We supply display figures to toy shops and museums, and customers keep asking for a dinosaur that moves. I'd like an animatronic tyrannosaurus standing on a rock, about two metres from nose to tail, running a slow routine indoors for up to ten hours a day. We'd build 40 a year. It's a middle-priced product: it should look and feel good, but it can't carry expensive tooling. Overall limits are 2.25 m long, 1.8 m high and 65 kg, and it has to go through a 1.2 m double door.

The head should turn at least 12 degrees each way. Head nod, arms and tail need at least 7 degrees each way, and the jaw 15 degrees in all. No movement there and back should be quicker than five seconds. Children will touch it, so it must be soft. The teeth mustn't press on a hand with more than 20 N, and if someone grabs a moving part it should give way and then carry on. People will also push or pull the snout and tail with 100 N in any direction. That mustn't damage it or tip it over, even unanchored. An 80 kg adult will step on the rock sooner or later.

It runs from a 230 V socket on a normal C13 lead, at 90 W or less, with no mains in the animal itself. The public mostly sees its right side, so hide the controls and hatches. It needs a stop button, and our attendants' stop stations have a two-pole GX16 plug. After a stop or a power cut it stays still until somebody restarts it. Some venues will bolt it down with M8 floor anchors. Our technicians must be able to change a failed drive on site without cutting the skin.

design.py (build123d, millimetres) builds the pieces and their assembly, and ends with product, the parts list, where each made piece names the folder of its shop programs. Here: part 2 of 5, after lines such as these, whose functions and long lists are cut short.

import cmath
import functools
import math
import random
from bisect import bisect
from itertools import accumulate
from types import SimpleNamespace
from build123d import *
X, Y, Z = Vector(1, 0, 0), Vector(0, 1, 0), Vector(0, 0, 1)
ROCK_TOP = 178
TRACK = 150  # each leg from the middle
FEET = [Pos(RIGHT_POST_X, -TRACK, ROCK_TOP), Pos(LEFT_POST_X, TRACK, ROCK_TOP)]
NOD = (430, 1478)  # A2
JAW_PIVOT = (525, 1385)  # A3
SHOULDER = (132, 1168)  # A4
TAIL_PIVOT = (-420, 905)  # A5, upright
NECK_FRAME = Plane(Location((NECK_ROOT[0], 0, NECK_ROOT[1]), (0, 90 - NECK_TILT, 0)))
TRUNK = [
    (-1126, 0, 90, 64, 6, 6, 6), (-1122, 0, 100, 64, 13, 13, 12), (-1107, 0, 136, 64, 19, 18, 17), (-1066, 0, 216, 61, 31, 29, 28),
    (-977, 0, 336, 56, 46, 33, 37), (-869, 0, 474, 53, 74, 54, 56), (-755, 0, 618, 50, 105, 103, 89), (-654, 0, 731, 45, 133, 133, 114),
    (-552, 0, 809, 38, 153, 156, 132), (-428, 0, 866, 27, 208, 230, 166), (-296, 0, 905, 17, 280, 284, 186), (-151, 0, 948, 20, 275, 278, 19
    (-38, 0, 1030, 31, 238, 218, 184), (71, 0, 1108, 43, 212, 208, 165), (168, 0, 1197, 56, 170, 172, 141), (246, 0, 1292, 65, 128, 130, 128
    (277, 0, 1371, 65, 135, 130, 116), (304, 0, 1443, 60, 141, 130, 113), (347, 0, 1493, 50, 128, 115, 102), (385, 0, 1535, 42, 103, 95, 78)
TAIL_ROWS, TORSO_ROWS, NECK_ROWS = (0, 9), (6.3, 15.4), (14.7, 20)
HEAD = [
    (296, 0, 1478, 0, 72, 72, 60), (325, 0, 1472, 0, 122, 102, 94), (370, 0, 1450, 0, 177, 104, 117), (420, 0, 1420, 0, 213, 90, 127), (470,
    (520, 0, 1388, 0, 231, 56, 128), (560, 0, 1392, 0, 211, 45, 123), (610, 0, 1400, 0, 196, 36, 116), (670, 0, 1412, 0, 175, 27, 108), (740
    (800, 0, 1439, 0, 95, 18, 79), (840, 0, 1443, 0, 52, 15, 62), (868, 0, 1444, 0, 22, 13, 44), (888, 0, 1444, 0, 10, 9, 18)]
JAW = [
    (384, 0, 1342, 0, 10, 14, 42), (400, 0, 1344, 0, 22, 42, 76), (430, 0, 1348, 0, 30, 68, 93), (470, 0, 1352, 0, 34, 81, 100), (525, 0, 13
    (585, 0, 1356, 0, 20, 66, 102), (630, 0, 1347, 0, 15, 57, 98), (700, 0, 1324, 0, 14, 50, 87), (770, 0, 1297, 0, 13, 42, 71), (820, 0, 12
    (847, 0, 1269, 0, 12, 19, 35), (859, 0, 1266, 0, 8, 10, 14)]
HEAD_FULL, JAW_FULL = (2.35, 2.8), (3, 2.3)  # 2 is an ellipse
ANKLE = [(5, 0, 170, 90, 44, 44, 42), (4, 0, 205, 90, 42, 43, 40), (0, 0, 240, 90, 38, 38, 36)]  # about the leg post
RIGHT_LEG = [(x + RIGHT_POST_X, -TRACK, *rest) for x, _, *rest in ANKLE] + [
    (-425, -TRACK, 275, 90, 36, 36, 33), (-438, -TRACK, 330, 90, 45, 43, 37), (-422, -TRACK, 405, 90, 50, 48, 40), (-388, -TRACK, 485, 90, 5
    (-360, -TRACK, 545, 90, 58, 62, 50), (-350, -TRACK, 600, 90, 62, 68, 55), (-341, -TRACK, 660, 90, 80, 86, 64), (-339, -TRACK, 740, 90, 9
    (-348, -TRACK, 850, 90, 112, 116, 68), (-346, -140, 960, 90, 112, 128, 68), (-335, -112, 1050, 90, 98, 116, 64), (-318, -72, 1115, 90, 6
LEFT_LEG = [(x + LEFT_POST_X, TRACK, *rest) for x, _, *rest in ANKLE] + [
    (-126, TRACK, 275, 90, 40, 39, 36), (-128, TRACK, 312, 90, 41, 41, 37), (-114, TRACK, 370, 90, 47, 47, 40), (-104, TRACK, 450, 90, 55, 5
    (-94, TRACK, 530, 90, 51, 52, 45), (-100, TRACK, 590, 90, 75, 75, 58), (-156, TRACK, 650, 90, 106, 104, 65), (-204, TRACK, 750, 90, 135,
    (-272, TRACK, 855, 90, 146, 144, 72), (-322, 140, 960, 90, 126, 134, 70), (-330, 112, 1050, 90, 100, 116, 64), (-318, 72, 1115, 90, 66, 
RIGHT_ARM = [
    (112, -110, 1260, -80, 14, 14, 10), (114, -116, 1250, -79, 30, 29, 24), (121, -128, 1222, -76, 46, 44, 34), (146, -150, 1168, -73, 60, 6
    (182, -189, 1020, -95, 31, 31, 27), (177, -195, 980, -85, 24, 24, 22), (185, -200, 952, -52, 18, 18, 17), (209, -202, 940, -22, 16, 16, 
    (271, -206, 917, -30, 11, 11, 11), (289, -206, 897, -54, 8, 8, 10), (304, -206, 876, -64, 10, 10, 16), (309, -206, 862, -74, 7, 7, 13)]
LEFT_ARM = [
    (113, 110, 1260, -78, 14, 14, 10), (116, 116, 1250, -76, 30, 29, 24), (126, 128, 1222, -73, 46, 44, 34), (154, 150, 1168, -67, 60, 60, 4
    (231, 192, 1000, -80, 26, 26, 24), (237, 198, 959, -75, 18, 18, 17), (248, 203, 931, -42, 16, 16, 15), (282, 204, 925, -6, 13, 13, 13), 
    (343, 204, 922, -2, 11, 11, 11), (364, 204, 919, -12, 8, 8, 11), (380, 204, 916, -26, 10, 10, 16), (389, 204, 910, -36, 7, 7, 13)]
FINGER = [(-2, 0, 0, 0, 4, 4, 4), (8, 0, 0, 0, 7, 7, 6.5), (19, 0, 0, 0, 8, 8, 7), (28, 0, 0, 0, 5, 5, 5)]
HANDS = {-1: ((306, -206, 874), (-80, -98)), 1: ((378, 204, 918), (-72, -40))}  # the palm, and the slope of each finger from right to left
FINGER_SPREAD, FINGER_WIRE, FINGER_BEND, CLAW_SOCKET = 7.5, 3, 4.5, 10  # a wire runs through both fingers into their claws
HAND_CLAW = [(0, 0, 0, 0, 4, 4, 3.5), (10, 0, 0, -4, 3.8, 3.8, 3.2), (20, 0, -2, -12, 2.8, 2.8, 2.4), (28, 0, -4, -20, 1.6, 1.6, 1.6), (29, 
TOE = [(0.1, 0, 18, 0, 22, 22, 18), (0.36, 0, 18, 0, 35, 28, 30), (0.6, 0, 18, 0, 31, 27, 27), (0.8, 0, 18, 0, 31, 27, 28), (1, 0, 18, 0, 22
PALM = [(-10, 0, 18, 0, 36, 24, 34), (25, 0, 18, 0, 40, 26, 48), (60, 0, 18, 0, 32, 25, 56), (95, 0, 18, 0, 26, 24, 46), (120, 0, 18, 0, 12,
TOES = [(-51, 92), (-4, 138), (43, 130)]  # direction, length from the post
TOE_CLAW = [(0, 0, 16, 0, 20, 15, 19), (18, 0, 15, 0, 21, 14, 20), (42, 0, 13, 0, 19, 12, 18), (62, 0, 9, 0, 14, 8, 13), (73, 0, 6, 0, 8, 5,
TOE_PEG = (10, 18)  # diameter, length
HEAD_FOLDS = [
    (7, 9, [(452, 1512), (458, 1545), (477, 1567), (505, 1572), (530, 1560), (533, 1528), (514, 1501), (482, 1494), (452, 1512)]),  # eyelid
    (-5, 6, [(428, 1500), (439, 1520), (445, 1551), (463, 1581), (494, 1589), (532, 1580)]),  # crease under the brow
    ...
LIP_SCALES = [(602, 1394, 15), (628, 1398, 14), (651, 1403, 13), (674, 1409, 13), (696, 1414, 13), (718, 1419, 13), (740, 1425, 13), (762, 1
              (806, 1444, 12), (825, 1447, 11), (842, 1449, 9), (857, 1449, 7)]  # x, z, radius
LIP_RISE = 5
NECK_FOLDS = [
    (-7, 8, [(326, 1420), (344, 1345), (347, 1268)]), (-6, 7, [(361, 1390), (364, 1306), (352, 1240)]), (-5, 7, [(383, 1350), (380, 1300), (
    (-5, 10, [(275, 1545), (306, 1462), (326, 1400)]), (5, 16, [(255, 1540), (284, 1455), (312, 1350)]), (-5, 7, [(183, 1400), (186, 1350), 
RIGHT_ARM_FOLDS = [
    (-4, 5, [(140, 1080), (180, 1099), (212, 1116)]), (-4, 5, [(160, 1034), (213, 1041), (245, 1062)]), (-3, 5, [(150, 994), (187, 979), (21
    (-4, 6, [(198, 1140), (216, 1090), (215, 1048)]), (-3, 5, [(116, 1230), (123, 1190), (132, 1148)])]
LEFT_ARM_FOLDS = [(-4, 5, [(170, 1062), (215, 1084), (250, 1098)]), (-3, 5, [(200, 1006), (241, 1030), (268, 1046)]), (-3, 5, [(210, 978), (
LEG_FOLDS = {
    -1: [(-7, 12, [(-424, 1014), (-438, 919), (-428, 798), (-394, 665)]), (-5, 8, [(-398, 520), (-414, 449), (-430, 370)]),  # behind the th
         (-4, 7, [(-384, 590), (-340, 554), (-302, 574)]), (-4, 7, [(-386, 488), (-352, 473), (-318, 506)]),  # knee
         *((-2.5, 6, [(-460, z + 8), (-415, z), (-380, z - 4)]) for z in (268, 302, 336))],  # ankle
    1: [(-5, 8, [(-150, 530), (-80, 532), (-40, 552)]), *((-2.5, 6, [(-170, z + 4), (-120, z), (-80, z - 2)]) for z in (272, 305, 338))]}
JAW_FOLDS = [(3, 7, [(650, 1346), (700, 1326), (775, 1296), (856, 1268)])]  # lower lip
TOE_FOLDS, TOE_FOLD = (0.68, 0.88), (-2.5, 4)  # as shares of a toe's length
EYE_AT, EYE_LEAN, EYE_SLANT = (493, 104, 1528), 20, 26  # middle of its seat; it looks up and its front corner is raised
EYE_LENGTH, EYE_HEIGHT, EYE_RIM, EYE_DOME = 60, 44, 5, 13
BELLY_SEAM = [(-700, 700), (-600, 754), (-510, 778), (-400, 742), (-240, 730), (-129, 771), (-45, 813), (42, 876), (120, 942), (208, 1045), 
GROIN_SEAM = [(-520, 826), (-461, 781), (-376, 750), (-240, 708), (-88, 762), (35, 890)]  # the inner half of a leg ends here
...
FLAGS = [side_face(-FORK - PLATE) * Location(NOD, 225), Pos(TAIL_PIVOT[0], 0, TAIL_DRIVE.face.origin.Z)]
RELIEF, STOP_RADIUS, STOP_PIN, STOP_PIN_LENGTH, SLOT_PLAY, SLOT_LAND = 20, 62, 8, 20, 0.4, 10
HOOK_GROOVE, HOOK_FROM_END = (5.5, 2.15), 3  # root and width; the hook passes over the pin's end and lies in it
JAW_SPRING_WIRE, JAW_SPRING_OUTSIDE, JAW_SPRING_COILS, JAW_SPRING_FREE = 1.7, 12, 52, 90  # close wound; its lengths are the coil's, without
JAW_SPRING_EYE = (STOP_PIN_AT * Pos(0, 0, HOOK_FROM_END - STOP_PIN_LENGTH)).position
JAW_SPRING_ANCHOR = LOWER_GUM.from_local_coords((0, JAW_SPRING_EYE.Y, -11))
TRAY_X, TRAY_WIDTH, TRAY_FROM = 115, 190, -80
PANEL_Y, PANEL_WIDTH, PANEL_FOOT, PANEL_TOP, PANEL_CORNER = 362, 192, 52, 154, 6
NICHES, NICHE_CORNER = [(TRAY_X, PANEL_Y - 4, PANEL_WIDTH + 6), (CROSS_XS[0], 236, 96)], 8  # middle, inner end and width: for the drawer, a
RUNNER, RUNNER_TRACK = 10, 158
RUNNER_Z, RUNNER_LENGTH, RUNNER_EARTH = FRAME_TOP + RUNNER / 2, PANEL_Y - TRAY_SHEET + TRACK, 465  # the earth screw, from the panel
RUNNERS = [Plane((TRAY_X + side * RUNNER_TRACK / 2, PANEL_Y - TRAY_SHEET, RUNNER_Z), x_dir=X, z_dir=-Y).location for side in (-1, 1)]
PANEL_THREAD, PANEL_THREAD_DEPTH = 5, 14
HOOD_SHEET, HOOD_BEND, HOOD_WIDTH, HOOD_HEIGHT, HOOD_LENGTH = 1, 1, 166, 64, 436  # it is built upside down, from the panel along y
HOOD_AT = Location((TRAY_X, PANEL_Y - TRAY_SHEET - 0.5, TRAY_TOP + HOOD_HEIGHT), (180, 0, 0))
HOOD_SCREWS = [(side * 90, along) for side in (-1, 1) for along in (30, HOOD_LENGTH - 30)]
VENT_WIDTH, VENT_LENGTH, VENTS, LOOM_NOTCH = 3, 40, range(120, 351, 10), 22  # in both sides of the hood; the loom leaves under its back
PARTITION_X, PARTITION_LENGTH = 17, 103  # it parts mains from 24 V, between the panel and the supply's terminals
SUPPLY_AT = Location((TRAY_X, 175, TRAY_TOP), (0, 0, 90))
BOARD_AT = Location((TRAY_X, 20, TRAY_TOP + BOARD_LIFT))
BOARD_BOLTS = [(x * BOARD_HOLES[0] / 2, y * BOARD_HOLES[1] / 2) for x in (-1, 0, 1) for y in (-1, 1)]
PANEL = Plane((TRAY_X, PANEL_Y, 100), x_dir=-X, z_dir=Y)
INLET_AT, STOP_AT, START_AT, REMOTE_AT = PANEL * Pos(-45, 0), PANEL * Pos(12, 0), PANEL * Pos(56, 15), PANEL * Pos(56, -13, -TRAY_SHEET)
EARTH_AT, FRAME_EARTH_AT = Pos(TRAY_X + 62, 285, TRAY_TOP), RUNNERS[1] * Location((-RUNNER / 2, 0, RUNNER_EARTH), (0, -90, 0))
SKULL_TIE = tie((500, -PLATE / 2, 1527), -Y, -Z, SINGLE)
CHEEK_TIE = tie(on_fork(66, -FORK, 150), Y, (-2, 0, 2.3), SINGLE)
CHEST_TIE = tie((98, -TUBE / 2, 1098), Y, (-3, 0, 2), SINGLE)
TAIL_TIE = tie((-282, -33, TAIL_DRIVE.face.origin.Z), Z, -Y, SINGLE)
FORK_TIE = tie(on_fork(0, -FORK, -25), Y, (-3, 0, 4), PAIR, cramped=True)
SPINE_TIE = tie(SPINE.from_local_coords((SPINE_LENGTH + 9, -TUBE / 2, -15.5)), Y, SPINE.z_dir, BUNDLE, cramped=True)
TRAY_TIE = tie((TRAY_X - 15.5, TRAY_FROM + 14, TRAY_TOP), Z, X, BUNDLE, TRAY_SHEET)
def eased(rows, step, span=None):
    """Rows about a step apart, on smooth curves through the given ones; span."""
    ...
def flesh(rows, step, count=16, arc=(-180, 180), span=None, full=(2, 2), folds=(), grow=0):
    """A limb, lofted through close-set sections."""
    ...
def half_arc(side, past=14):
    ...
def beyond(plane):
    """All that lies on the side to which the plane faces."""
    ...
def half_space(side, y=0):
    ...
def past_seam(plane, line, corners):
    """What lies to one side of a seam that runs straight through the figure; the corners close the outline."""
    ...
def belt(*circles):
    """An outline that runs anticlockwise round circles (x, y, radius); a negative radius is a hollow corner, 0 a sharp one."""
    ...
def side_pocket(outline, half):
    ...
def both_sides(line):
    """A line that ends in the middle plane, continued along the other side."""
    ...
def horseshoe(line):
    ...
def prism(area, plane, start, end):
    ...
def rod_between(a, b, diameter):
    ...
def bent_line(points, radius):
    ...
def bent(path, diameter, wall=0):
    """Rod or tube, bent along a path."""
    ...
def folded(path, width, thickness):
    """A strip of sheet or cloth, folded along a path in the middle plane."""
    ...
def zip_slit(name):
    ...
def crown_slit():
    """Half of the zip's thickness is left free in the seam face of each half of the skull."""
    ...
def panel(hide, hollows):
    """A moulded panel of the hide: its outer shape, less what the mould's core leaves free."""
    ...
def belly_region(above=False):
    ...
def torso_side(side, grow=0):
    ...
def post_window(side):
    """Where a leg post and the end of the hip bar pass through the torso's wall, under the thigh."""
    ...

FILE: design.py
# ================================================================ legs, feet and arms
def leg_half(side, outer):
    rows, post = (LEFT_LEG, LEFT_POST) if side > 0 else (RIGHT_LEG, RIGHT_POST)
    outward = side if outer else -side
    lap = past_seam(Plane.XZ, GROIN_SEAM, [(100, 900), (100, 1300), (-520, 1300)])
    inner_half = half_space(-side, side * TRACK) - lap
    hide = flesh(rows, 7, 32, half_arc(outward, 70 if outer else 14), None if outer else (0, len(rows) - 4), folds=LEG_FOLDS[side]) - beyond(Plane((0, 0, ROCK_TOP), z_dir=(0, 0, -1)))
    hollows = [bent(bent_line(post, POST_BEND), POST + 0.2), Pos(post[0][0], side * TRACK, ROCK_TOP) * plate_pocket()]
    if outer:
        return hide, [inner_half, torso_side(side), post_window(side) & half_space(-side, side * (HIP_LENGTH / 2 + 2)) & beyond(Plane.XY.offset(POST_HEAD - 4)), *hollows]
    return hide - torso_side(side), [half_space(side, side * TRACK), lap, *hollows]


def plate_pocket():
    return prism(foot_plate_outline(-3), Plane.XY, -1, 3)  # room for the bolts' heads


def toe_root(direction, length):
    return Rot(0, 0, direction) * Pos(length, 0, 0)


def socket(place, peg):
    """The drilled hole for a claw's peg."""
    radius, depth = peg[0] / 2, peg[1] + 1
    return place * Rot(0, 90, 0) * turned([(0, 1), (0, -depth - 0.6 * radius), (radius, -depth), (radius, 1)])


def foot():
    with BuildPart() as hide:
        add(flesh(PALM, 10))
        for direction, length in TOES:
            creases = [(*TOE_FOLD, [(share * length, 0), (share * length, 40), (share * length, 80)]) for share in TOE_FOLDS]
            add(flesh([(share * length, *rest) for share, *rest in TOE], 4.5, folds=creases).rotate(Axis.Z, direction))
        split(bisect_by=Plane.XY)
    sockets = [(toe_root(*toe) * Pos(0, 0, TOE_CLAW[0][2]), TOE_PEG) for toe in TOES]
    ankle = flesh([(x, y, z - ROCK_TOP, *rest) for x, y, z, *rest in ANKLE], 14, grow=0.3)
    return hide.part, [ankle, beyond(Plane((ANKLE[0][0], 0, 0), z_dir=(-1, 0, 0))) & Solid.make_box(200, 2 * ANKLE[2][6], 200, Plane((-100, -ANKLE[2][6], -20))), plate_pocket()], sockets


def fingers(side):
    """The root of each finger in the palm; x runs along the finger."""
    palm, slopes = HANDS[side]
    return [Location(Vector(palm) + Y * across, (0, -slope, 0)) for across, slope in zip((-FINGER_SPREAD, FINGER_SPREAD), slopes)]


def finger_wire_path(side):
    first, second = fingers(side)
    reach = Pos(FINGER[-1][0] + CLAW_SOCKET - 0.5, 0, 0)
    return bent_line([(first * reach).position, first.position, second.position, (second * reach).position], FINGER_BEND)


def armpit(side):
    """Where the steel core enters the arm: the arm's own origin."""
    return Pos(SHOULDER[0], side * TRACK, SHOULDER[1])


def arm(side):
    """The arm's outside, the flank that it swings past, and its core with the finger wire."""
    rows, folds = (LEFT_ARM, LEFT_ARM_FOLDS) if side > 0 else (RIGHT_ARM, RIGHT_ARM_FOLDS)
    home = armpit(side).inverse()
    with BuildPart() as hide:
        add(home * flesh(rows, 5, 32, folds=folds))
        add([home * finger * flesh(FINGER, 5, 8) for finger in fingers(side)])
    return hide.part, home * torso_side(side, JOINT_GAP), [home * arm_core(side), home * finger_wire(side)]


def make_right_leg_outside():
    return panel(*leg_half(-1, True))


def make_right_leg_inside():
    return panel(*leg_half(-1, False))


def make_left_leg_outside():
    return panel(*leg_half(1, True))


def make_left_leg_inside():
    return panel(*leg_half(1, False))


def make_foot():
    hide, hollows, sockets = foot()
    return panel(hide, hollows + [socket(*hole) for hole in sockets])


def arm_panel(side):
    hide, body, steel = arm(side)
    return panel(hide, [body, *steel])


def make_right_arm():
    return arm_panel(-1)


def make_left_arm():
    return arm_panel(1)


def make_toe_claw():
    with BuildPart() as horn:
        add(flesh(TOE_CLAW, 5, 12))
        with BuildSketch(Plane.YZ):
            with Locations((0, TOE_CLAW[0][2])):
                Circle(TOE_PEG[0] / 2 - 0.1)
        extrude(amount=-TOE_PEG[1])
        chamfer(horn.faces().sort_by(Axis.X)[0].edges(), 0.5)
    return horn.part


def make_hand_claw():
    with BuildPart() as horn:
        add(flesh(HAND_CLAW, 2, 12))
        with Locations(Rot(0, -90, 0)):
            Hole(FINGER_WIRE / 2 + 0.1, CLAW_SOCKET)  # bonded on the finger wire with epoxy
    return horn.part


# ================================================================ neck, head and jaw
@functools.cache
def neck_hollows():
    """Under the root, the neck's own room, and the beds in which skull and pouch turn."""
    room = Solid.make_cylinder(NECK_ROOM, NECK_ROOM_TOP + 10, NECK_FRAME.offset(-10))
    below = beyond(Plane(NECK_FRAME.offset(JOINT_GAP).origin, z_dir=-NECK_FRAME.z_dir))
    return below, room, Pos(-JOINT_GAP, 0, 0) * flesh(HEAD, 12, 20, span=(0, 5), full=HEAD_FULL, grow=NAPE_GAP), flesh(POUCH_BED, 9, 16, full=JAW_FULL)


def neck_side(side):
    return flesh(TRUNK, 11, 56, half_arc(side), NECK_ROWS, folds=NECK_FOLDS), [half_space(-side), belly_region(), *neck_hollows()]


def throat():
    below, room, skull, pouch = neck_hollows()
    hide = flesh(TRUNK, 11, 48, (100, 260), (NECK_ROWS[0], 17.5), folds=NECK_FOLDS) - skull - pouch - side_pocket(GULLET, GULLET_HALF)
    return hide, [belly_region(above=True), below, room, beyond(Plane.XY.offset(BELLY_SEAM[-1][1] - 1))]


def gum_line(row, shift):
    """The line of a tooth row, moved outward by shift."""
    curve = Edge.make_spline([Vector(*p) for p in both_sides(row)])
    return [curve @ (k / 16) + (curve % (k / 16)).rotate(Axis.Z, 90) * shift for k in range(17)]


def eye_seat(side):
    x, y, z = EYE_AT
    out = Vector(0, side * math.cos(math.radians(EYE_LEAN)), math.sin(math.radians(EYE_LEAN)))
    return Plane((x, side * y, z), x_dir=Vector(1, 0, 0).rotate(Axis((0, 0, 0), out), -side * EYE_SLANT), z_dir=out)


def lip_scale(x, z, radius, side):
    """A round scale that stands a little out of the upper lip."""
    _, _, middle, _, above, below, half = min(eased(HEAD, 2), key=lambda row: abs(row[0] - x))
    high, n = (above, HEAD_FULL[0]) if z > middle else (below, HEAD_FULL[1])
    y = half * (1 - (abs(z - middle) / high) ** n) ** (1 / n) + LIP_RISE - radius
    return Solid.make_sphere(radius, Plane((x, side * y, z), x_dir=(0, -side, 0)))


@functools.cache
def skull_half(side=-1):
    with BuildPart() as hide:
        add(flesh(HEAD, 4.5, 72, half_arc(side), full=HEAD_FULL, folds=HEAD_FOLDS))
        add([lip_scale(*scale, side) for scale in LIP_SCALES])
        with BuildSketch(eye_seat(side)):
            Ellipse(EYE_LENGTH / 2 + 0.1, EYE_HEIGHT / 2 + 0.1)
        extrude(amount=40, mode=Mode.SUBTRACT)
    vault = prism(horseshoe([(x - PALATE.origin.X, y) for x, y in both_sides(VAULT)]), PALATE, 0, -200)
    rebate = prism(horseshoe(gum_line(UPPER_ROW, GUM_WIDTH / 2 + 0.3)), UPPER_GUM, 0, -60)
    struts = [rod_between((x, -NECK_STRUT_HALF - 1, z), (x, NECK_STRUT_HALF + 1, z), WIRE) for x, z in SKULL_STRUTS]
    return hide.part, [half_space(-side), vault, rebate, side_pocket(SKULL_ROOM, SKULL_ROOM_HALF), side_pocket(NAPE_ROOM, NAPE_ROOM_HALF), side_pocket(SKULL_OUTLINE, PLATE / 2), crown_slit(), *struts]


def jaw():
    bed = prism(horseshoe(gum_line(LOWER_ROW, GUM_WIDTH / 2 + 0.3)), LOWER_GUM, -GUM_DEPTH, 40)
    web_bed = prism(web_outline(0.3), LOWER_GUM, -GUM_DEPTH, 40)
    (rear, wide), (waist, _), (nose, narrow) = JAW_WIRE
    grip = JAW_ROD / 2 + 1
    pocket = prism(belt((rear, -wide, grip), (waist, -wide, grip), (nose, -narrow, grip), (nose, narrow, grip), (waist, wide, grip), (rear, wide, grip)), LOWER_GUM, JAW_FLOOR, 40)
    outer, inner = (side_pocket(POUCH_SLOT, half) for half in POUCH_SLOT_HALVES)
    return flesh(JAW, 9, 44, full=JAW_FULL, folds=JAW_FOLDS), [bed, web_bed, pocket, side_pocket(JAW_ROOM, JAW_ROOM_HALF), *(outer - inner).solids()]


def web_outline(grow):
    rear, middle, front = ((x + (grow if x > 0 else -grow), y + grow) for x, y in CHEEK_WEB)
    corner = 12 + grow
    return belt((rear[0], -rear[1], 0), (middle[0], -middle[1], 0), (front[0] - corner + 10, corner - front[1] - 2, corner), (front[0] - corner + 10, front[1] - corner + 2, corner), (*middle, 0), (*rear, 0))


def tongue():
    """The tongue, with the cheek webs and the back of the mouth; it lies in the lower gum's plane."""
    with BuildPart() as hide:
        add(prism(web_outline(0), Plane.XY, -GUM_DEPTH, 90))
        add(prism(Pos(-WEB_WALL, 0) * web_outline(-WEB_WALL), Plane.XY, -GUM_DEPTH, 90), mode=Mode.SUBTRACT)
        split(bisect_by=Plane(LOWER_GUM.location.inverse() * Pos(0, 0, WEB_TOP)), keep=Keep.BOTTOM)
        add(flesh([(TONGUE[0][0] + 10, *TONGUE[0][1:]), *TONGUE[1:]], 14, 12, (-110, 110), full=(2.5, 2.5)) & beyond(Plane.XY.offset(-4)))
        add(prism(horseshoe(gum_line([(40, 73), *LOWER_ROW[1:]], -GUM_WIDTH / 2 - 1)), Plane.XY, -GUM_DEPTH, -4))
    return hide.part


def tooth_row(row, lengths):
    """The teeth of one jaw on their gum strip, points up."""
    curve, count = Edge.make_spline([Vector(*p) for p in both_sides(row)]), 2 * len(lengths)
    with BuildPart() as teeth:
        with BuildSketch():
            with BuildLine():
                outer, inner = Spline(*gum_line(row, GUM_WIDTH / 2)), Spline(*gum_line(row, -GUM_WIDTH / 2))
                Line(outer @ 0, inner @ 0)
                Line(outer @ 1, inner @ 1)
            make_face()
        extrude(amount=GUM_DEPTH)
        for k, length in enumerate(lengths + lengths[::-1]):
            root, way = curve @ ((k + 0.5) / count), curve % ((k + 0.5) / count)
            for up, wide in TOOTH:
                with BuildSketch(Plane(root + Vector(-TOOTH_RAKE * up**2, 0, GUM_DEPTH + length * up), x_dir=way)):
                    Ellipse(TOOTH_WIDTH / 2 * wide, TOOTH_THICKNESS / 2 * wide)
            loft(ruled=True)
    return teeth.part


@functools.cache
def make_right_neck():
    return panel(*neck_side(-1))


def make_left_neck():
    return panel(mirror(make_right_neck(), Plane.XZ), [zip_slit("Neck")])


def make_throat():
    return panel(*throat())


@functools.cache
def make_right_skull():
    return panel(*skull_half(-1))


def make_left_skull():
    return mirror(make_right_skull(), Plane.XZ)


def make_jaw():
    return panel(*jaw())


def make_tongue():
    return tongue()


@functools.cache
def make_right_upper_teeth():
    with BuildPart() as half:
        add(tooth_row(UPPER_ROW, UPPER_TEETH))
        split(bisect_by=Plane.XZ, keep=Keep.BOTTOM)  # the upper row is in halves, to fit the printer
    return half.part


def make_left_upper_teeth():
    return mirror(make_right_upper_teeth(), Plane.XZ)


def make_lower_teeth():
    return tooth_row(LOWER_ROW, LOWER_TEETH)


def make_palate():
    side = [(x - PALATE.origin.X, y - 8) for x, y in VAULT if x > PALATE_FROM][::2]
    with BuildPart() as palate:
        with BuildSketch():
            rear = (PALATE_FROM - PALATE.origin.X, VAULT[5][1] - 4)
            add(belt((rear[0], -rear[1], 2), (side[1][0] - 10, 12 - side[1][1], 12), (side[2][0] - 26, 0, 27), (side[1][0] - 10, side[1][1] - 12, 12), (*rear, 2)))
        extrude(amount=PALATE_THICKNESS)
    return palate.part


def guard_path():
    """Under the roof of the mouth, then down behind its back wall."""
    (rear, front), roof = GUARD_ROOF, -GUARD_SHEET / 2
    return bent_line([PALATE.from_local_coords((along, 0, level)) for along, level in ((rear, roof), (front, roof), (front, -GUARD_DROP))], 1.5 * GUARD_SHEET)


def make_mouth_guard():
    with BuildPart() as guard:
        add(folded(guard_path(), GUARD_WIDTH, GUARD_SHEET))
        with BuildSketch(PALATE):
            with Locations((GUARD_SLOT, 0)):
                Rectangle(GUARD_WIDTH, PLATE + WELD_GAP, align=(Align.MAX, Align.CENTER))
        extrude(amount=-GUARD_SHEET, mode=Mode.SUBTRACT)
    return guard.part


def lining_path():
    """From the palate, down in front of the guard, and up the back wall of the mouth."""
    wall = web_outline(-WEB_WALL).bounding_box().max.X - WEB_WALL - CLOTH / 2
    hanging = [PALATE.from_local_coords((along, 0, level)) for along, level in (*((along, -CLOTH / 2) for along in LINING_ROOF), (LINING_ROOF[1], -LINING_DROP))]
    return bent_line([*hanging, *(LOWER_GUM.from_local_coords((wall, 0, level)) for level in LINING_WALL)], CLOTH_FOLD)


def make_mouth_lining():
    return folded(lining_path(), GUARD_WIDTH, CLOTH)


def gusset_path():
    """Up the wall of the gullet, and in a loop over to the back of the pouch."""
    low, high = (Vector(x, 0, z) for x, z, _ in (GULLET[0], GULLET[-1]))
    off = (high - low).normalized().rotate(Axis.Y, 90) * CLOTH / 2
    return bent_line([*(low + (high - low) * share + off for share in (0.04, 0.52)), *((x, 0, z) for x, z in GUSSET_LOOP)], CLOTH_FOLD)


def make_throat_gusset():
    return folded(gusset_path(), GUSSET_WIDTH, CLOTH)


def make_eye():
    with BuildPart() as eye:
        with BuildSketch():
            Ellipse(EYE_LENGTH / 2, EYE_HEIGHT / 2)
        extrude(amount=EYE_RIM)
        for turn in range(0, 90, 12):
            with BuildSketch(Plane.XY.offset(EYE_RIM + EYE_DOME * math.sin(math.radians(turn)))):
                Ellipse(EYE_LENGTH / 2 * math.cos(math.radians(turn)), EYE_HEIGHT / 2 * math.cos(math.radians(turn)))
        loft(ruled=True)
    return eye.part


# ================================================================ the rock
@functools.cache
def rock_columns():
    """Lines of points that run from under the floor, over the rounded brow, to the level top."""
    rows, marks = [], []
    for a, b in zip(ROCK, ROCK[1:] + ROCK[:1]):
        count = round(math.dist(a[:2], b[:2]) / ROCK_STEP)
        marks.append(len(rows))
        rows += [[u + (v - u) * k / count for u, v in zip(a, b)] for k in range(count)]
    for _ in range(3):
        rows = [[(u + 2 * v + w) / 4 for u, v, w in zip(*three)] for three in zip(rows[-1:] + rows, rows, rows[1:] + rows[:1])]
    columns = []
    for k, (fx, fy, bx, by, bz) in enumerate(rows):
        floor, brow, run = Vector(fx, fy, 0), Vector(bx, by, bz), k * ROCK_STEP
        inward = (Vector(ROCK_MIDDLE) - Vector(bx, by)).normalized()
        crack = sum(depth * math.exp(-(((k - marks[corner]) * ROCK_STEP / ROCK_CRACK_HALF) ** 2)) for corner, depth in ROCK_CRACKS.items())
        rough = lambda up: ROCK_ROUGH * (math.sin(run / 29 + 4 * up) * math.cos(run / 71 - 3 * up) + math.sin(run / 17 - 5 * up) / 2) * math.sin(math.pi * k / len(rows)) ** 0.25
        side = [floor + (brow - floor) * up + inward * (rough(up) + crack * (0.5 + up / 2)) for up in (-0.1, *ROCK_LEVELS, ROCK_BROW)]
        top = Vector(bx, by, ROCK_TOP) + inward * (ROCK_SHELF * (1 + 2 * math.tanh(math.hypot(ROCK_TOP - bz, 4) / 22)))
        corner = brow + inward * crack
        shelf = corner + (top - corner) * 0.5
        rounded = [side[-1] * (1 - t) ** 2 + corner * 2 * t * (1 - t) + shelf * t**2 for t in (0.2, 0.4, 0.6, 0.8, 1)]
        columns.append([Vector(side[0].X, side[0].Y, -4 * ROCK_RIM), *side[1:], *rounded, (shelf + top) / 2 + Z * (ROCK_TOP - shelf.Z) / 5, top])
    return columns


def ring_of_splines(points, each=9):
    """A smooth closed line through points, in short lengths."""
    count, point = len(points), lambda k: points[k % len(points)]
    spans = [range(k, min(k + each, count) + 1) for k in range(0, count, each)]
    return [Edge.make_spline([point(k) for k in span], [(point(k + 1) - point(k - 1)) / 2 for k in (span[0], span[-1])], parameters=list(span), scale=False) for span in spans]


def boulder(depth):
    """All that lies inside the rock's surface, or at a depth under it."""
    columns, rings = rock_columns(), []
    for level in range(len(columns[0])):
        points = []
        for left, column, right in zip(columns[-1:] + columns, columns, columns[1:] + columns[:1]):
            rise = [(b - a).normalized() for a, b in zip(column[max(level - 1, 0) : level + 1], column[max(level, 1) : level + 2])]
            out = (right[level] - left[level]).cross(sum(rise, Vector())).normalized()
            flat = Vector(out.X, out.Y)
            points.append(column[level] - (Z if level == len(column) - 1 else out if level else flat / flat.length**2) * depth)
        rings.append(ring_of_splines(points))
    with BuildPart() as stone:
        strips = [Face.make_surface_from_curves(*pair) for a, b in zip(rings, rings[1:]) for pair in zip(a, b)]
        add(Solid(Shell([Face(Wire(rings[0])), *strips, Face(Wire(rings[-1]))])).fix())
        for slab in ROCK_SLABS:
            for rise, radius in ((0, 26), (SLAB_RISE, 16)):
                with BuildSketch(Plane.XY.offset(ROCK_TOP - depth + rise)):
                    add(belt(*((x, y, radius) for x, y in slab)))
            loft(ruled=True)
    return stone.part


def rock_openings():
    """Seen from above: a window for each foot plate, and at the back a niche for the drawer and a notch for a levelling foot."""
    windows = [Pos(0, 0, -ROCK_TOP) * place * foot_plate_outline(1) for place in FEET]
    return windows, [Pos(x, y) * RectangleRounded(width, 300, NICHE_CORNER, align=(Align.CENTER, Align.MIN)) for x, y, width in NICHES]


def make_rock():
    windows, niches = rock_openings()
    with BuildPart() as shell:
        add(boulder(0))
        add(boulder(ROCK_WALL), mode=Mode.SUBTRACT)
        split(bisect_by=Plane.XY.offset(ROCK_RIM))
        with BuildSketch():
            add(windows + niches)
        extrude(amount=2 * ROCK_TOP, mode=Mode.SUBTRACT)
    return shell.part


def deck_screws():
    return [place * Pos(x, 0, -ROCK_WALL) for place in FEET for x in DECK_SCREWS]


def make_rock_deck():
    """It lies on the seats and four posts, and carries the rock's level top, and whoever steps on it."""
    windows, _ = rock_openings()
    with BuildPart() as deck:
        add(plate(belt(*((x, y, DECK_CORNER) for x, y in ROCK_DECK)), DECK_BOARD, windows=windows))
        with Locations(*(Pos(0, 0, -SEAT_TOP) * place for place in deck_screws())):
            CounterSinkHole(DECK_SCREW / 2 + 0.25, 1.12 * DECK_SCREW, counter_sink_angle=90)
    return deck.part


# ================================================================ plates
def plate(outline, thickness, holes=(), windows=(), drive=None):
    """A laser-cut plate on z = 0. Holes: x, y, diameter. drive: the one that is screwed to it."""
    with BuildPart() as blank:
        with BuildSketch():
            add(outline)
            for window in windows:
                add(window, mode=Mode.SUBTRACT)
            for x, y, diameter in holes:
                with Locations((x, y)):
                    Circle(diameter / 2, mode=Mode.SUBTRACT)
        extrude(amount=thickness)
        if drive:
            with Locations(drive.motor_on_face * Pos(0, 0, thickness)):
                Hole(MOTOR_HOLE / 2)
                with Locations(*MOTOR_SCREWS):
                    CounterSinkHole(MOTOR_SCREW_HOLE / 2, MOTOR_SCREW_HEAD / 2, counter_sink_angle=90)
            with Locations(*((x, y, thickness) for x, y, _ in switch_holes(drive))):
                Hole(1)  # tapped M2
    return blank.part


def spot(place, x, y, size):
    at = (place * Pos(x, y)).position
    return at.X, at.Y, size


def switch_holes(d):
    return [spot(d.switch_on_face, x * SWITCH_PITCH / 2, 0, 2) for x in (-1, 1)]


def tie_holes(face, *ties):
    return [(*tuple(face.to_local_coords(one.seat.position))[:2], 4.5) for one in ties]


def flag_hole(face, flag):
    return *tuple(face.to_local_coords((flag * Pos(FLAG, 0)).position))[:2], 4.5


def slip_ends(d):
    """The two ends of a lever's slot, anticlockwise about its pivot, as corners of the lever's outline."""
    return [spot(Location(d.tip, d.angle), 0, side * SLIP, SLIP_LAND) for side in (-1, 1)]


def slip_slot(d):
    return Location(d.tip, d.angle + 90) * SlotCenterToCenter(2 * SLIP, SLIP_BUSH + SLIP_PLAY)

def stop_window(d, direction, near, far, width):
    """What a stop of this width sweeps in a link, from near to far; its two flanks meet the stop just past the link's swing."""
    corner = lambda side, out, across: spot(Location(d.pivot, direction + side * (d.swing + OVERRUN)), out, side * across, 0)
    return belt(corner(-1, near, width / 2), corner(-1, far, width / 2), spot(Location(d.pivot, direction), far + 0.5, 0, 0), corner(1, far, width / 2), corner(1, near, width / 2))


def lug_window(d, direction, sleeve):
    return stop_window(d, direction, sleeve / 2 - 4, sleeve / 2 + STOP_LUG[0] + 1, STOP_LUG[1]) - Location(d.pivot) * Circle(sleeve / 2 - 0.5)


def make_pin_flag():
    return plate(belt((0, 0, 12), (FLAG, 0, 6)), PLATE, [(0, 0, PIN + 0.2), (FLAG, 0, 4.5)])


def on_neck(u, s, size):
    """A point across and along the neck, as seen from the side."""
    at = NECK_FRAME.from_local_coords((u, 0, s))
    return at.X, at.Z, size


def by_spine(along, above, size):
    at = SPINE.from_local_coords((along, 0, above))
    return at.X, at.Z, size


def foot_plate_outline(grow=0):
    return belt((0, 0, FOOT_PLATE + grow), (80, -13, 11 + grow), (80, 13, 11 + grow))


def make_foot_plate():
    return plate(foot_plate_outline(), THICK_PLATE, [(0, 0, POST + WELD_GAP), *((x, y, 6.6) for x, y in FOOT_BOLTS)])


def make_seat():
    rear, front = SEAT_STILTS[0] - BASE_TUBE / 2, SEAT_STILTS[1] + BASE_TUBE / 2
    outline = belt(*((x, y, 6) for x, y in ((rear + 6, 6 - SEAT_HALF), (front - 6, 6 - SEAT_HALF), (front - 6, SEAT_HALF - 6), (rear + 6, SEAT_HALF - 6))))
    return plate(outline, THICK_PLATE, [(0, 0, LOOM_HOLE), *((x, y, 6) for x, y in FOOT_BOLTS), *((x, 0, DECK_SCREW) for x in DECK_SCREWS)])  # tapped M6 and M5


def make_lug():
    outline = belt((-LUG_LAP, LUG_WIDTH / 2, 0), (-LUG_LAP, -LUG_WIDTH / 2, 0), (LUG_REACH, 0, LUG_WIDTH / 2))
    return plate(outline, THICK_PLATE, [(ANCHOR_AT, 0, ANCHOR_HOLE), (LUG_REACH, 0, LEVELLER_M)])  # tapped M10


def make_deck():
    outline = belt((0, 0, 36), (20, 60, 10), (-30, 78, 6), (-118, 70, 6), (-118, 6, 6), (-80, -22, 6))
    return plate(outline, PLATE, [(0, 0, HOUSING + 0.2)], drive=NECK_DRIVE)


def make_fork_base():
    outline = belt((-28, -30, 8), (28, -30, 8), (26, 0, 14), *slip_ends(NECK_DRIVE))
    return plate(outline, THICK_PLATE, [(0, 0, NECK_SPIGOT + 0.2)], [slip_slot(NECK_DRIVE), lug_window(NECK_DRIVE, 0, HOUSING)])


FORK_FOOT = DECK + LEVER_Z + THICK_PLATE
NECK_STRUTS = [on_neck(side * NECK_STRUT_AT, along, WIRE + 0.2) for along, side in NECK_RINGS]
NECK_STRUT_HALF = 77
STOP_BAR_HOLE = (STOP_BAR_AT.X, STOP_BAR_AT.Z, STOP_BAR + WELD_GAP)


def make_left_cheek():
    outline = belt(on_neck(-30, FORK_FOOT, 0), on_neck(30, FORK_FOOT, 0), (*NOD, 20), on_neck(-36, 140, 8), on_neck(-NECK_STRUT_AT, NECK_RINGS[0][0], 12))
    window = belt(on_neck(-10, -25, 9), on_neck(12, -25, 9), on_neck(24, 50, 9), on_neck(-22, 50, 9))
    return plate(outline, PLATE, [(*NOD, PIN), STOP_BAR_HOLE, *NECK_STRUTS], [window], NOD_DRIVE)


def make_right_cheek():
    """Open at the back, so that a driver reaches the nod crank and the screws of its motor and switch."""
    outline = belt(on_neck(-30, FORK_FOOT, 0), on_neck(30, FORK_FOOT, 0), (*NOD, 20), on_neck(0, 100, -32), on_neck(-NECK_STRUT_AT, NECK_RINGS[0][0], 12))
    return plate(outline, PLATE, [(*NOD, PIN), STOP_BAR_HOLE, *NECK_STRUTS, flag_hole(Plane.XZ, FLAGS[0]), *tie_holes(Plane.XZ, CHEEK_TIE, FORK_TIE)])


SKULL_OUTLINE = ((SPRING_EYE.X, SPRING_EYE.Z, 7), (306, 1497, -12), slip_ends(NOD_DRIVE)[1], (350, 1441, -25), spot(Location(NOD, STOP_BAR_ANGLE), STOP_BAR_RADIUS - 8, 0, 26),
                 (462, 1362, -42), (*JAW_PIVOT, 20), (640, 1400, -56), (770, 1480, 14), (745, 1525, 14), (385, 1578, -40), slip_ends(NOD_DRIVE)[0])


def make_skull_plate():
    holes = [(*NOD, SLEEVE + 0.2), (*JAW_PIVOT, SLEEVE + 0.2), (SPRING_EYE.X, SPRING_EYE.Z, 4), *((x, z, WIRE + 0.2) for x, z in SKULL_STRUTS)]
    windows = [belt((496, 1466, 9), (528, 1438, 12), (548, 1476, 9)), belt((668, 1480, 8), (735, 1490, 8), (668, 1500, 8)),
               slip_slot(NOD_DRIVE), stop_window(NOD_DRIVE, STOP_BAR_ANGLE, STOP_BAR_RADIUS - STOP_BAR / 2 - 1, 2 * STOP_BAR_RADIUS, STOP_BAR)]
    return plate(belt(*SKULL_OUTLINE), PLATE, holes + tie_holes(Plane.XZ, SKULL_TIE), windows, JAW_DRIVE)


def make_skull_rib():
    """x runs forward from the nod axis, y out from the skull plate."""
    root = SLEEVE / 2
    return plate(belt((root, 0, 0), (RIB_LENGTH, 0, 0), (RIB_LENGTH, 4, 0), (root, RIB_WIDTH, 0)), PLATE)


def on_jaw(x, z, size):
    at = LOWER_GUM.from_local_coords((x, 0, z))
    return at.X, at.Z, size


def on_slot(turn, size):
    """A point on the stop pin's arc, so many degrees on from the lever."""
    at = complex(*JAW_PIVOT) + cmath.rect(STOP_RADIUS, math.radians(JAW_LEVER_ANGLE + turn))
    return at.real, at.imag, size


def make_jaw_plate():
    outline = belt((*JAW_PIVOT, 17), on_jaw(20, JAW_FLOOR + 8, 9), (560, 1408, -16), on_slot(0, SLOT_LAND), on_slot(RELIEF, SLOT_LAND))
    short = math.degrees(SLOT_PLAY / 2 / STOP_RADIUS)
    with BuildSketch() as slot:
        SlotArc(CenterArc(JAW_PIVOT, STOP_RADIUS, JAW_LEVER_ANGLE + short, RELIEF - 2 * short), STOP_PIN + SLOT_PLAY)
    return plate(outline, PLATE, [(*JAW_PIVOT, PIN)], [slot.sketch])


def make_jaw_lever():
    return plate(belt((*JAW_PIVOT, 15), (*JAW_DRIVE.tip, 10)), PLATE, [(*JAW_PIVOT, PIN + 0.2), on_slot(0, STOP_PIN + 0.2), (*JAW_DRIVE.tip, 6.6)])


GUSSET_EDGE = -math.sqrt((HOUSING / 2) ** 2 - (TUBE / 2) ** 2) - WELD_GAP  # where a chest plate meets the neck housing
GUSSET_TOP = [on_neck(GUSSET_EDGE, DECK - 52, 0), on_neck(GUSSET_EDGE, DECK, 0), on_neck(-66, DECK, 0), by_spine(440, TUBE / 2 - 4, 0)]


def make_chest_plate():
    motor = ARM_DRIVE.motor_on_face
    outline = belt(*GUSSET_TOP, by_spine(310, TUBE / 2 - 4, 0), spot(motor, -40, -22, 6), spot(motor, -12, -34, 6), spot(motor, 16, -34, 6))
    return plate(outline, PLATE, [(*SHOULDER, SHOULDER_SLEEVE + 0.2), *tie_holes(Plane.XZ, CHEST_TIE, SPINE_TIE)], drive=ARM_DRIVE)


def make_hip_cap():
    """Welded into each end of the hip bar, to keep it square over the post; the cables are drawn in through its hole."""
    side = HIP_BAR - 2 * HIP_WALL - WELD_GAP
    return plate(RectangleRounded(side, side, TUBE_CORNERS[HIP_WALL] - HIP_WALL), PLATE, [(0, 0, CAP_HOLE)])


def make_hip_gusset():
    """One on each side of the spine's root, hooked over the hip bar."""
    front, top, corner = HIP_X + HIP_BAR / 2, HIP_Z + HIP_BAR / 2, TUBE_CORNERS[HIP_WALL]
    rear = front - HIP_BAR + corner
    return plate(belt((front, top - HIP_BAR + corner, 0), by_spine(90, 4 - TUBE / 2, 0), by_spine(90, TUBE / 2 - 4, 0), (front, top + 22, 8), (rear, top + 10, 0), (rear, top, 0), (front - corner, top - corner, -corner)), PLATE)


def make_chest_gusset():
    outline = belt((*SHOULDER, 21), *GUSSET_TOP, by_spine(350, TUBE / 2 - 4, 0), by_spine(350, 4 - TUBE / 2, 0))
    key_hole = (SPINE_TIE.seat.position.X, SPINE_TIE.seat.position.Z, 9)  # for the screw of the loom's tie, and its key
    return plate(outline, PLATE, [(*SHOULDER, SHOULDER_SLEEVE + 0.2), key_hole])


ARM_HUB = 40
ARM_LEVER = SimpleNamespace(pivot=(0, 0), tip=(math.dist(SHOULDER, ARM_DRIVE.tip), 0), angle=0, swing=ARM_DRIVE.swing)  # the drive, as the lever itself sees it


def make_arm_lever():
    low, high = slip_ends(ARM_LEVER)
    outline = belt((0, 0, ARM_HUB / 2), (30, -9, 11), (54, -24, -13), low, high, (54, 24, -13), (30, 9, 11))
    windows = [slip_slot(ARM_LEVER), lug_window(ARM_LEVER, 0, SHOULDER_SLEEVE)]
    with BuildPart() as lever:
        add(plate(outline, THICK_PLATE, [(0, 0, SHOULDER_SHAFT)], windows))
        with Locations(Location((0, 0, THICK_PLATE / 2), (90, 0, 0))):
            Hole(SPRING_PIN[0] / 2)
    return lever.part


def make_tail_deck():
    motor = TAIL_DRIVE.motor_on_face
    outline = belt((*TAIL_DRIVE.pivot, 20), (HIP_X, -20, 14), spot(motor, -38, 20, 6), spot(motor, -38, -20, 6), spot(motor, -10, -34, 6), spot(motor, 18, -34, 6))
    return plate(outline, PLATE, [(*TAIL_DRIVE.pivot, PIN), flag_hole(TAIL_DRIVE.face, FLAGS[1]), *tie_holes(TAIL_DRIVE.face, TAIL_TIE)], drive=TAIL_DRIVE)


def make_tail_cheek():
    return plate(belt((*TAIL_DRIVE.pivot, 20), (HIP_X + 16, -16, 5), (HIP_X + 16, 16, 5)), PLATE, [(*TAIL_DRIVE.pivot, PIN)])


def make_tail_plate():
    horn, spacer = TAIL_PIVOT[0] + HORN_REACH, HIP_X - TAIL_PIVOT[0] - TUBE / 2
    outline = belt((TAIL_PIVOT[0] + 40, -38, 8), (horn, -38, 8), (horn, 38, 8), (-382, 62, -14), *slip_ends(TAIL_DRIVE), (-446, 54, -28), (-508, 12, 6), (-508, -12, 6))
    return plate(outline, PLATE, [(*TAIL_DRIVE.pivot, SLEEVE + 0.2)], [slip_slot(TAIL_DRIVE), stop_window(TAIL_DRIVE, 0, spacer - 2, 2 * spacer, TUBE)])


def make_tail_gusset():
    """It stands on the tail plate; x runs back from the pivot sleeve."""
    return plate(belt((0, 0, 0), (74, 0, 0), (74, 4, 0), (0, 26, 0)), PLATE)


def make_tray():
    holes = [*(spot(SUPPLY_AT, x, y, 3.4) for x, y in SUPPLY_HOLES), *(spot(BOARD_AT, x, y, 3.4) for x, y in BOARD_BOLTS), spot(EARTH_AT, 0, 0, 4.5), *tie_holes(Plane.XY, TRAY_TIE)]
    holes += [spot(HOOD_AT, x, y, 3) for x, y in HOOD_SCREWS]  # tapped M3
    left, right, end = TRAY_X - TRAY_WIDTH / 2, TRAY_X + TRAY_WIDTH / 2, PANEL_Y - TRAY_SHEET
    return plate(belt((left + 5, TRAY_FROM + 5, 5), (right - 5, TRAY_FROM + 5, 5), (right, end, 0), (left, end, 0)), TRAY_SHEET, holes)


def make_service_panel():
    """Seen from behind the rock, about the level of the inlet."""
    on_panel = lambda place: tuple(PANEL.to_local_coords(place.position))[:2]
    half, foot, top = PANEL_WIDTH / 2, PANEL_FOOT - PANEL.origin.Z, PANEL_TOP - PANEL.origin.Z
    outline = belt((4 - half, foot + 4, 4), (half - 4, foot + 4, 4), (half - PANEL_CORNER, top - PANEL_CORNER, PANEL_CORNER), (PANEL_CORNER - half, top - PANEL_CORNER, PANEL_CORNER))
    with BuildSketch() as windows:
        with Locations(on_panel(INLET_AT)):
            RectangleRounded(INLET_CUT_W, INLET_CUT_H, 1)  # for an IEC 60320 C14 inlet
    holes = [(*on_panel(STOP_AT), STOP_HOLE), (*on_panel(START_AT), START_D + 0.2), (*on_panel(REMOTE_AT), REMOTE_D + 0.2), *((*on_panel(place), PANEL_THREAD + 0.5) for place in RUNNERS)]
    return plate(outline, TRAY_SHEET, holes, [windows.sketch])


def make_partition():
    return plate(Rectangle(PARTITION_LENGTH, HOOD_HEIGHT - HOOD_SHEET - 1, align=(Align.MIN, Align.MIN)), TRAY_SHEET)


def make_hood():
    """Top, sides and back of the drawer, with a flange along each side."""
    t, turn = HOOD_SHEET, HOOD_BEND + HOOD_SHEET
    side = [(TRAY_WIDTH / 2, 0, HOOD_HEIGHT - t / 2), ((HOOD_WIDTH - t) / 2, 0, HOOD_HEIGHT - t / 2), ((HOOD_WIDTH - t) / 2, 0, t / 2)]
    back = [(-turn, 0, t / 2), (turn - t / 2, 0, t / 2), (turn - t / 2, 0, HOOD_HEIGHT - 0.5)]
    with BuildPart() as hood:
        with Locations((0, HOOD_LENGTH / 2)):
            add(folded(bent_line([*side, *((-x, y, z) for x, y, z in side[::-1])], turn - t / 2), HOOD_LENGTH, t))
        with Locations(Location((0, HOOD_LENGTH), 90)):
            add(folded(bent_line(back, turn - t / 2), HOOD_WIDTH - 2 * turn - 2 * t, t))
        with BuildSketch(Plane.YZ):
            with Locations(*((along, HOOD_HEIGHT / 2) for along in VENTS)):
                SlotOverall(VENT_LENGTH, VENT_WIDTH, rotation=90)
        extrude(amount=HOOD_WIDTH / 2, both=True, mode=Mode.SUBTRACT)
        with BuildSketch(side_face(HOOD_LENGTH)):
            with Locations((0, HOOD_HEIGHT)):
                SlotOverall(2 * LOOM_NOTCH, LOOM_NOTCH, rotation=90)
        extrude(amount=-turn, mode=Mode.SUBTRACT)
        with Locations(*((x, y, HOOD_HEIGHT) for x, y in HOOD_SCREWS)):
            Hole(1.7, t)
    return hood.part


# ================================================================ tubes and wires
def square_tube(size, length, holes=(), wall=TUBE_WALL):
    """Along z from 0. Holes: the wall's side (x, y), the place along it, the diameter."""
    corner = TUBE_CORNERS[wall]
    with BuildPart() as tube:
        with BuildSketch():
            RectangleRounded(size, size, corner)
            RectangleRounded(size - 2 * wall, size - 2 * wall, corner - wall, mode=Mode.SUBTRACT)
        extrude(amount=length)
        for (x, y), along, diameter in holes:
            with Locations(Plane((x * size / 2, y * size / 2, along), z_dir=(x, y, 0))):
                Hole(diameter / 2, 2 * wall)
    return tube.part


RAIL_LENGTH, STILT_LENGTH = RAIL_TO - RAIL_FROM, SEAT_TOP - THICK_PLATE - FRAME_TOP
DECK_POST_LENGTH = SEAT_TOP - FRAME_TOP
VENT, TAIL_CABLE_Y = 4, -42  # a vent lets the air out of a tube that is welded shut
# In the hip bar: up from each post, forward into the spine, and forward to the tail motor.
HIP_HOLES = [*(((0, -1), HIP_LENGTH / 2 + side * TRACK, LOOM_HOLE) for side in (-1, 1)), ((1, 0), HIP_LENGTH / 2, LOOM_HOLE), ((1, 0), HIP_LENGTH / 2 - TAIL_CABLE_Y, GROMMET_HOLE)]
RAIL_HOLES, STILT_HOLES, SPACER_HOLES = ([((1, 0), along, VENT)] for along in (RAIL_LENGTH / 2, 50, FORK))


def make_rail():
    return square_tube(BASE_TUBE, RAIL_LENGTH, RAIL_HOLES, BASE_WALL)


def make_cross_tube():
    return square_tube(BASE_TUBE, CROSS_LENGTH, wall=BASE_WALL)


def make_nose_tube():
    return square_tube(BASE_TUBE, NOSE_LENGTH, wall=BASE_WALL)


def make_deck_post():
    return square_tube(DECK_POST, DECK_POST_LENGTH, wall=BASE_WALL)


def make_stilt():
    return square_tube(BASE_TUBE, STILT_LENGTH, STILT_HOLES, BASE_WALL)


def make_hip_bar():
    return square_tube(HIP_BAR, HIP_LENGTH, HIP_HOLES, HIP_WALL)


def make_tail_spacer():
    return square_tube(TUBE, 2 * FORK, SPACER_HOLES)


def make_runner():
    """The drawer slides on it; z runs in from the panel."""
    with BuildPart() as runner:
        with BuildSketch():
            Rectangle(RUNNER, RUNNER)
        extrude(amount=RUNNER_LENGTH)
        with Locations(Rot(180, 0, 0)):
            Hole(PANEL_THREAD / 2, PANEL_THREAD_DEPTH)  # tapped M5
        with Locations(Location((0, 0, RUNNER_EARTH), (0, 90, 0))):
            Hole(2)  # tapped M4
    return runner.part


STOP_LUG_LENGTH, STOP_BAR_LENGTH = LEVER_Z + THICK_PLATE - PLATE, 2 * (FORK + PLATE)


def make_stop_lug():
    """It stands on a drive's plate, welded along the sleeve, and reaches through the lever."""
    with BuildPart() as lug:
        Box(*STOP_LUG, STOP_LUG_LENGTH, align=UP)
    return lug.part


def make_stop_bar():
    return straight_wire(STOP_BAR_LENGTH, STOP_BAR)


def make_spine():
    with BuildPart() as spine:
        with Locations((0, 0, -TUBE)):
            add(square_tube(TUBE, SPINE_LENGTH + TUBE))
        split(bisect_by=Plane.XY.rotated((0, SPINE_SLOPE, 0)))  # mitred to the hip bar
    return spine.part


def make_right_post():
    return bent(bent_line(RIGHT_POST, POST_BEND), POST, POST_WALL)


def make_left_post():
    return bent(bent_line(LEFT_POST, POST_BEND), POST, POST_WALL)


def make_tail_core():
    return bent(bent_line(TAIL_CORE, TAIL_BEND), TAIL_TUBE, TAIL_WALL)


def arm_core(side):
    return bent(bent_line(LEFT_CORE if side > 0 else RIGHT_CORE, ARM_BEND), ARM_ROD)


def on_shoulder(along, out):
    """A screw across the shoulder shaft, its top so far from the axis."""
    return SHOULDER_AT * Rot(0, 0, ARM_SCREW_TURN) * Location((out, 0, along), (0, 90, 0))


def drilled_core(side):
    with BuildPart() as core:
        add(arm_core(side))
        with Locations(on_shoulder(ARM_BOLTS[side > 0], ARM_ROD)):
            Hole(ARM_BOLT_HOLE / 2, 2 * ARM_ROD)
    return core.part


def finger_wire(side):
    return bent(finger_wire_path(side), FINGER_WIRE)


def make_right_finger_wire():
    return finger_wire(-1)


def make_left_finger_wire():
    return finger_wire(1)


def make_right_arm_core():
    return drilled_core(-1)


def make_left_arm_core():
    return drilled_core(1)


def jaw_frame_path():
    return bent_line([*JAW_WIRE, *((x, -y) for x, y in JAW_WIRE[::-1])], 2 * JAW_ROD)


def make_jaw_frame():
    return bent(jaw_frame_path(), JAW_ROD)


def hoop_path(number):
    """It starts and ends halfway along one side, where it is butt welded."""
    _, outside, upper, lower = HOOPS[number]
    radius, joint = outside - HOOP_WIRE / 2, (upper + lower) / 2
    with BuildLine(Plane.YZ) as path:
        Line((radius, joint + WELD_GAP), (radius, upper))
        CenterArc((0, upper), radius, 0, 180)
        Line((-radius, upper), (-radius, lower))
        CenterArc((0, lower), radius, 180, 180)
        Line((radius, lower), (radius, joint - WELD_GAP))
    return path.wire()


def ring_path(outside):
    with BuildLine() as path:
        CenterArc((0, 0), outside - WIRE / 2, 0.2, 359.6)
    return path.wire()


def straight_wire(length, diameter=WIRE):
    with BuildPart() as wire:
        Cylinder(diameter / 2, length)
    return wire.part


def square_bar(length):
    with BuildPart() as bar:
        Box(TAIL_STRUT, TAIL_STRUT, length)
    return bar.part


STRUT_Z = TUBE / 2 + HOOP_STRUT / 2  # the hoops' struts lie across the top of the spine


def chord(inside, off, bar):
    """The length of a strut that lies inside a ring, off its centre."""
    return round(2 * math.sqrt(inside**2 - (max(off, 0) + bar / 2) ** 2) - 0.1, 1)


STRUT_LENGTHS = [chord(outside - HOOP_WIRE, STRUT_Z - upper, HOOP_STRUT) for _, outside, upper, _ in HOOPS]
TAIL_STRUT_OFF = (TAIL_TUBE + TAIL_STRUT) / 2  # square, so that it lies along the core
TAIL_STRUT_LENGTHS = [chord(outside - WIRE, TAIL_STRUT_OFF, TAIL_STRUT) for _, outside in TAIL_RINGS]


def stringer_path(top):
    """Along the back or the belly, inside the hoops."""
    way = 1 if top else -1
    points = [Vector(along, 0, (upper if top else lower) + way * (outside - HOOP_WIRE - WIRE / 2 - 0.05)) for along, outside, upper, lower in HOOPS]
    return bent_line([points[0] + (points[0] - points[1]).normalized() * 8, *points[1:-1], points[-1] + (points[-1] - points[-2]).normalized() * 8], 2 * WIRE)


def make_hip_hoop():
    return bent(hoop_path(0), HOOP_WIRE)


def make_belly_hoop():
    return bent(hoop_path(1), HOOP_WIRE)


def make_rib_hoop():
    return bent(hoop_path(2), HOOP_WIRE)


def make_chest_hoop():
    return bent(hoop_path(3), HOOP_WIRE)


def make_hip_strut():
    return straight_wire(STRUT_LENGTHS[0], HOOP_STRUT)


def make_belly_strut():
    return straight_wire(STRUT_LENGTHS[1], HOOP_STRUT)


def make_rib_strut():
    return straight_wire(STRUT_LENGTHS[2], HOOP_STRUT)


def make_chest_strut():
    return straight_wire(STRUT_LENGTHS[3], HOOP_STRUT)


def make_back_stringer():
    return bent(stringer_path(True), WIRE)


def make_belly_stringer():
    return bent(stringer_path(False), WIRE)


def make_neck_ring():
    return bent(ring_path(NECK_ROOM), WIRE)


def make_neck_strut():
    return straight_wire(2 * NECK_STRUT_HALF)


def make_jaw_strut():
    return straight_wire(2 * FORK)


def make_large_tail_ring():
    return bent(ring_path(TAIL_RINGS[0][1]), WIRE)


def make_small_tail_ring():
    return bent(ring_path(TAIL_RINGS[1][1]), WIRE)


def make_long_tail_strut():
    return square_bar(TAIL_STRUT_LENGTHS[0])


def make_short_tail_strut():
    return square_bar(TAIL_STRUT_LENGTHS[1])


SPRING_HOOKS = (3.5, 8)  # from the strut and from the eye to the ends of the coil
SPRING_FITTED = round((SPRING_EYE - SPRING_ANCHOR).length - sum(SPRING_HOOKS), 1)
JAW_SPRING_HOOKS = (3.5, 5)
JAW_SPRING_FITTED = round((JAW_SPRING_EYE - JAW_SPRING_ANCHOR).length - sum(JAW_SPRING_HOOKS), 1)


def coil_spring(outside, wire, fitted):
    """The coils are drawn as one plain tube, without hooks"""
    with BuildPart() as spring:
        with BuildSketch():
            Circle(outside / 2)
            Circle(outside / 2 - wire, mode=Mode.SUBTRACT)
        extrude(amount=fitted)
    return spring.part


def make_balance_spring():
    return coil_spring(SPRING_OUTSIDE, SPRING_WIRE, SPRING_FITTED)


def make_jaw_spring():
    return coil_spring(JAW_SPRING_OUTSIDE, JAW_SPRING_WIRE, JAW_SPRING_FITTED)


def make_slip_spring():
    return coil_spring(SLIP_OUTSIDE, SLIP_WIRE, SLIP_FITTED)


# ================================================================ turned pieces
LEAD_IN = 0.5


def turned(profile):
    """A profile of radius and height, revolved about z."""
    with BuildPart() as piece:
        with BuildSketch(Plane.XZ):
            Polygon(*profile, align=None)
        revolve(axis=Axis.Z)
    return piece.part


def sleeve(outside, bore, length):
    """About its middle, with a lead-in at each end."""
    c = LEAD_IN
    half = [(outside / 2, length / 2 - c), (outside / 2 - c, length / 2), (bore / 2 + c, length / 2), (bore / 2, length / 2 - c)]
    return turned(half + [(r, -z) for r, z in half[::-1]])


def groove(shaft, radius, start):
    """The profile of a DIN 471 groove, from start upward."""
    thickness, root = CIRCLIPS[shaft][:2]
    return [(radius, start), (root / 2, start), (root / 2, start + thickness + GROOVE_PLAY), (radius, start + thickness + GROOVE_PLAY)]


def make_pivot_sleeve():
    return sleeve(SLEEVE, PIN + 2 * BUSH_WALL, SLEEVE_LENGTH)


def make_shoulder_sleeve():
    return sleeve(SHOULDER_SLEEVE, SHOULDER_SHAFT + 2 * BUSH_WALL, SHOULDER_SLEEVE_LENGTH)


def make_neck_housing():
    return sleeve(HOUSING, NECK_SHAFT + 2 * BUSH_WALL, HOUSING_LENGTH)


def slip_length(lever):
    return lever + SLIP_WASHER + SLIP_FITTED


def slip_bush(lever):
    """Its flange rubs on the lever at z = 0. The pin clamps it end to end, so its length sets the spring."""
    bore, barrel, flange, end, c = SLIP_BORE / 2, SLIP_BUSH / 2, SLIP_FLANGE / 2, slip_length(lever), LEAD_IN
    return turned([(bore, -WASHER), (SLIP_BOSS / 2, -WASHER), (SLIP_BOSS / 2, -WASHER / 2), (flange, -WASHER / 2), (flange, 0), (barrel, 0), (barrel, end - c), (barrel - c, end), (bore, end)])


def make_slip_bush():
    return slip_bush(PLATE)


def make_long_slip_bush():
    return slip_bush(THICK_PLATE)


def make_stop_pin():
    """Its welded end lies on z = 0."""
    r, (root, width), groove_at, c = STOP_PIN / 2, HOOK_GROOVE, STOP_PIN_LENGTH - HOOK_FROM_END, LEAD_IN
    hook = [(r, groove_at - width / 2), (root / 2, groove_at - width / 2), (root / 2, groove_at + width / 2), (r, groove_at + width / 2)]
    return turned([(0, 0), (r, 0), *hook, (r, STOP_PIN_LENGTH - c), (r - c, STOP_PIN_LENGTH), (0, STOP_PIN_LENGTH)])


PIN_GRIP = 2 * (FORK + PLATE) + PLATE + END_PLAY  # the fork, and a flag or lever under the head
PIN_LENGTH = PIN_GRIP + CIRCLIPS[PIN][0] + GROOVE_PLAY + GROOVE_LAND


def make_hinge_pin():
    """The head's underside lies on z = 0."""
    r, head, c = (PIN - PIN_PLAY) / 2, PIN_HEAD[0] / 2, LEAD_IN
    return turned([(0, -PIN_HEAD[1]), (head - c, -PIN_HEAD[1]), (head, c - PIN_HEAD[1]), (head, 0), (r, 0), *groove(PIN, r, PIN_GRIP), (r, PIN_LENGTH - c), (r - c, PIN_LENGTH), (0, PIN_LENGTH)])


COLLAR_HEIGHT = DECK + LEVER_Z - HOUSING_TOP - BUSH_FLANGE
NECK_GRIP = HOUSING_LENGTH + 2 * BUSH_FLANGE + END_PLAY / 2
NECK_SHAFT_LENGTH = NECK_GRIP + CIRCLIPS[NECK_SHAFT][0] + GROOVE_PLAY + GROOVE_LAND


def make_neck_shaft():
    """The collar bears on the upper bush at z = 0; +z runs down through the housing."""
    r, spigot, top, c = (NECK_SHAFT - PIN_PLAY) / 2, NECK_SPIGOT / 2, -COLLAR_HEIGHT - SPIGOT_LENGTH, LEAD_IN
    return turned([(0, top), (spigot - c, top), (spigot, top + c), (spigot, -COLLAR_HEIGHT), (NECK_COLLAR / 2, -COLLAR_HEIGHT), (NECK_COLLAR / 2, 0), (r, 0),
                   *groove(NECK_SHAFT, r, NECK_GRIP), (r, NECK_SHAFT_LENGTH - c), (r - c, NECK_SHAFT_LENGTH), (0, NECK_SHAFT_LENGTH)])


SHOULDER_CLIP = TUBE / 2 + LEVER_Z  # the lever on one side of the sleeve, the circlip on the other
CROSS_PIN_Z = -SHOULDER_CLIP - THICK_PLATE / 2
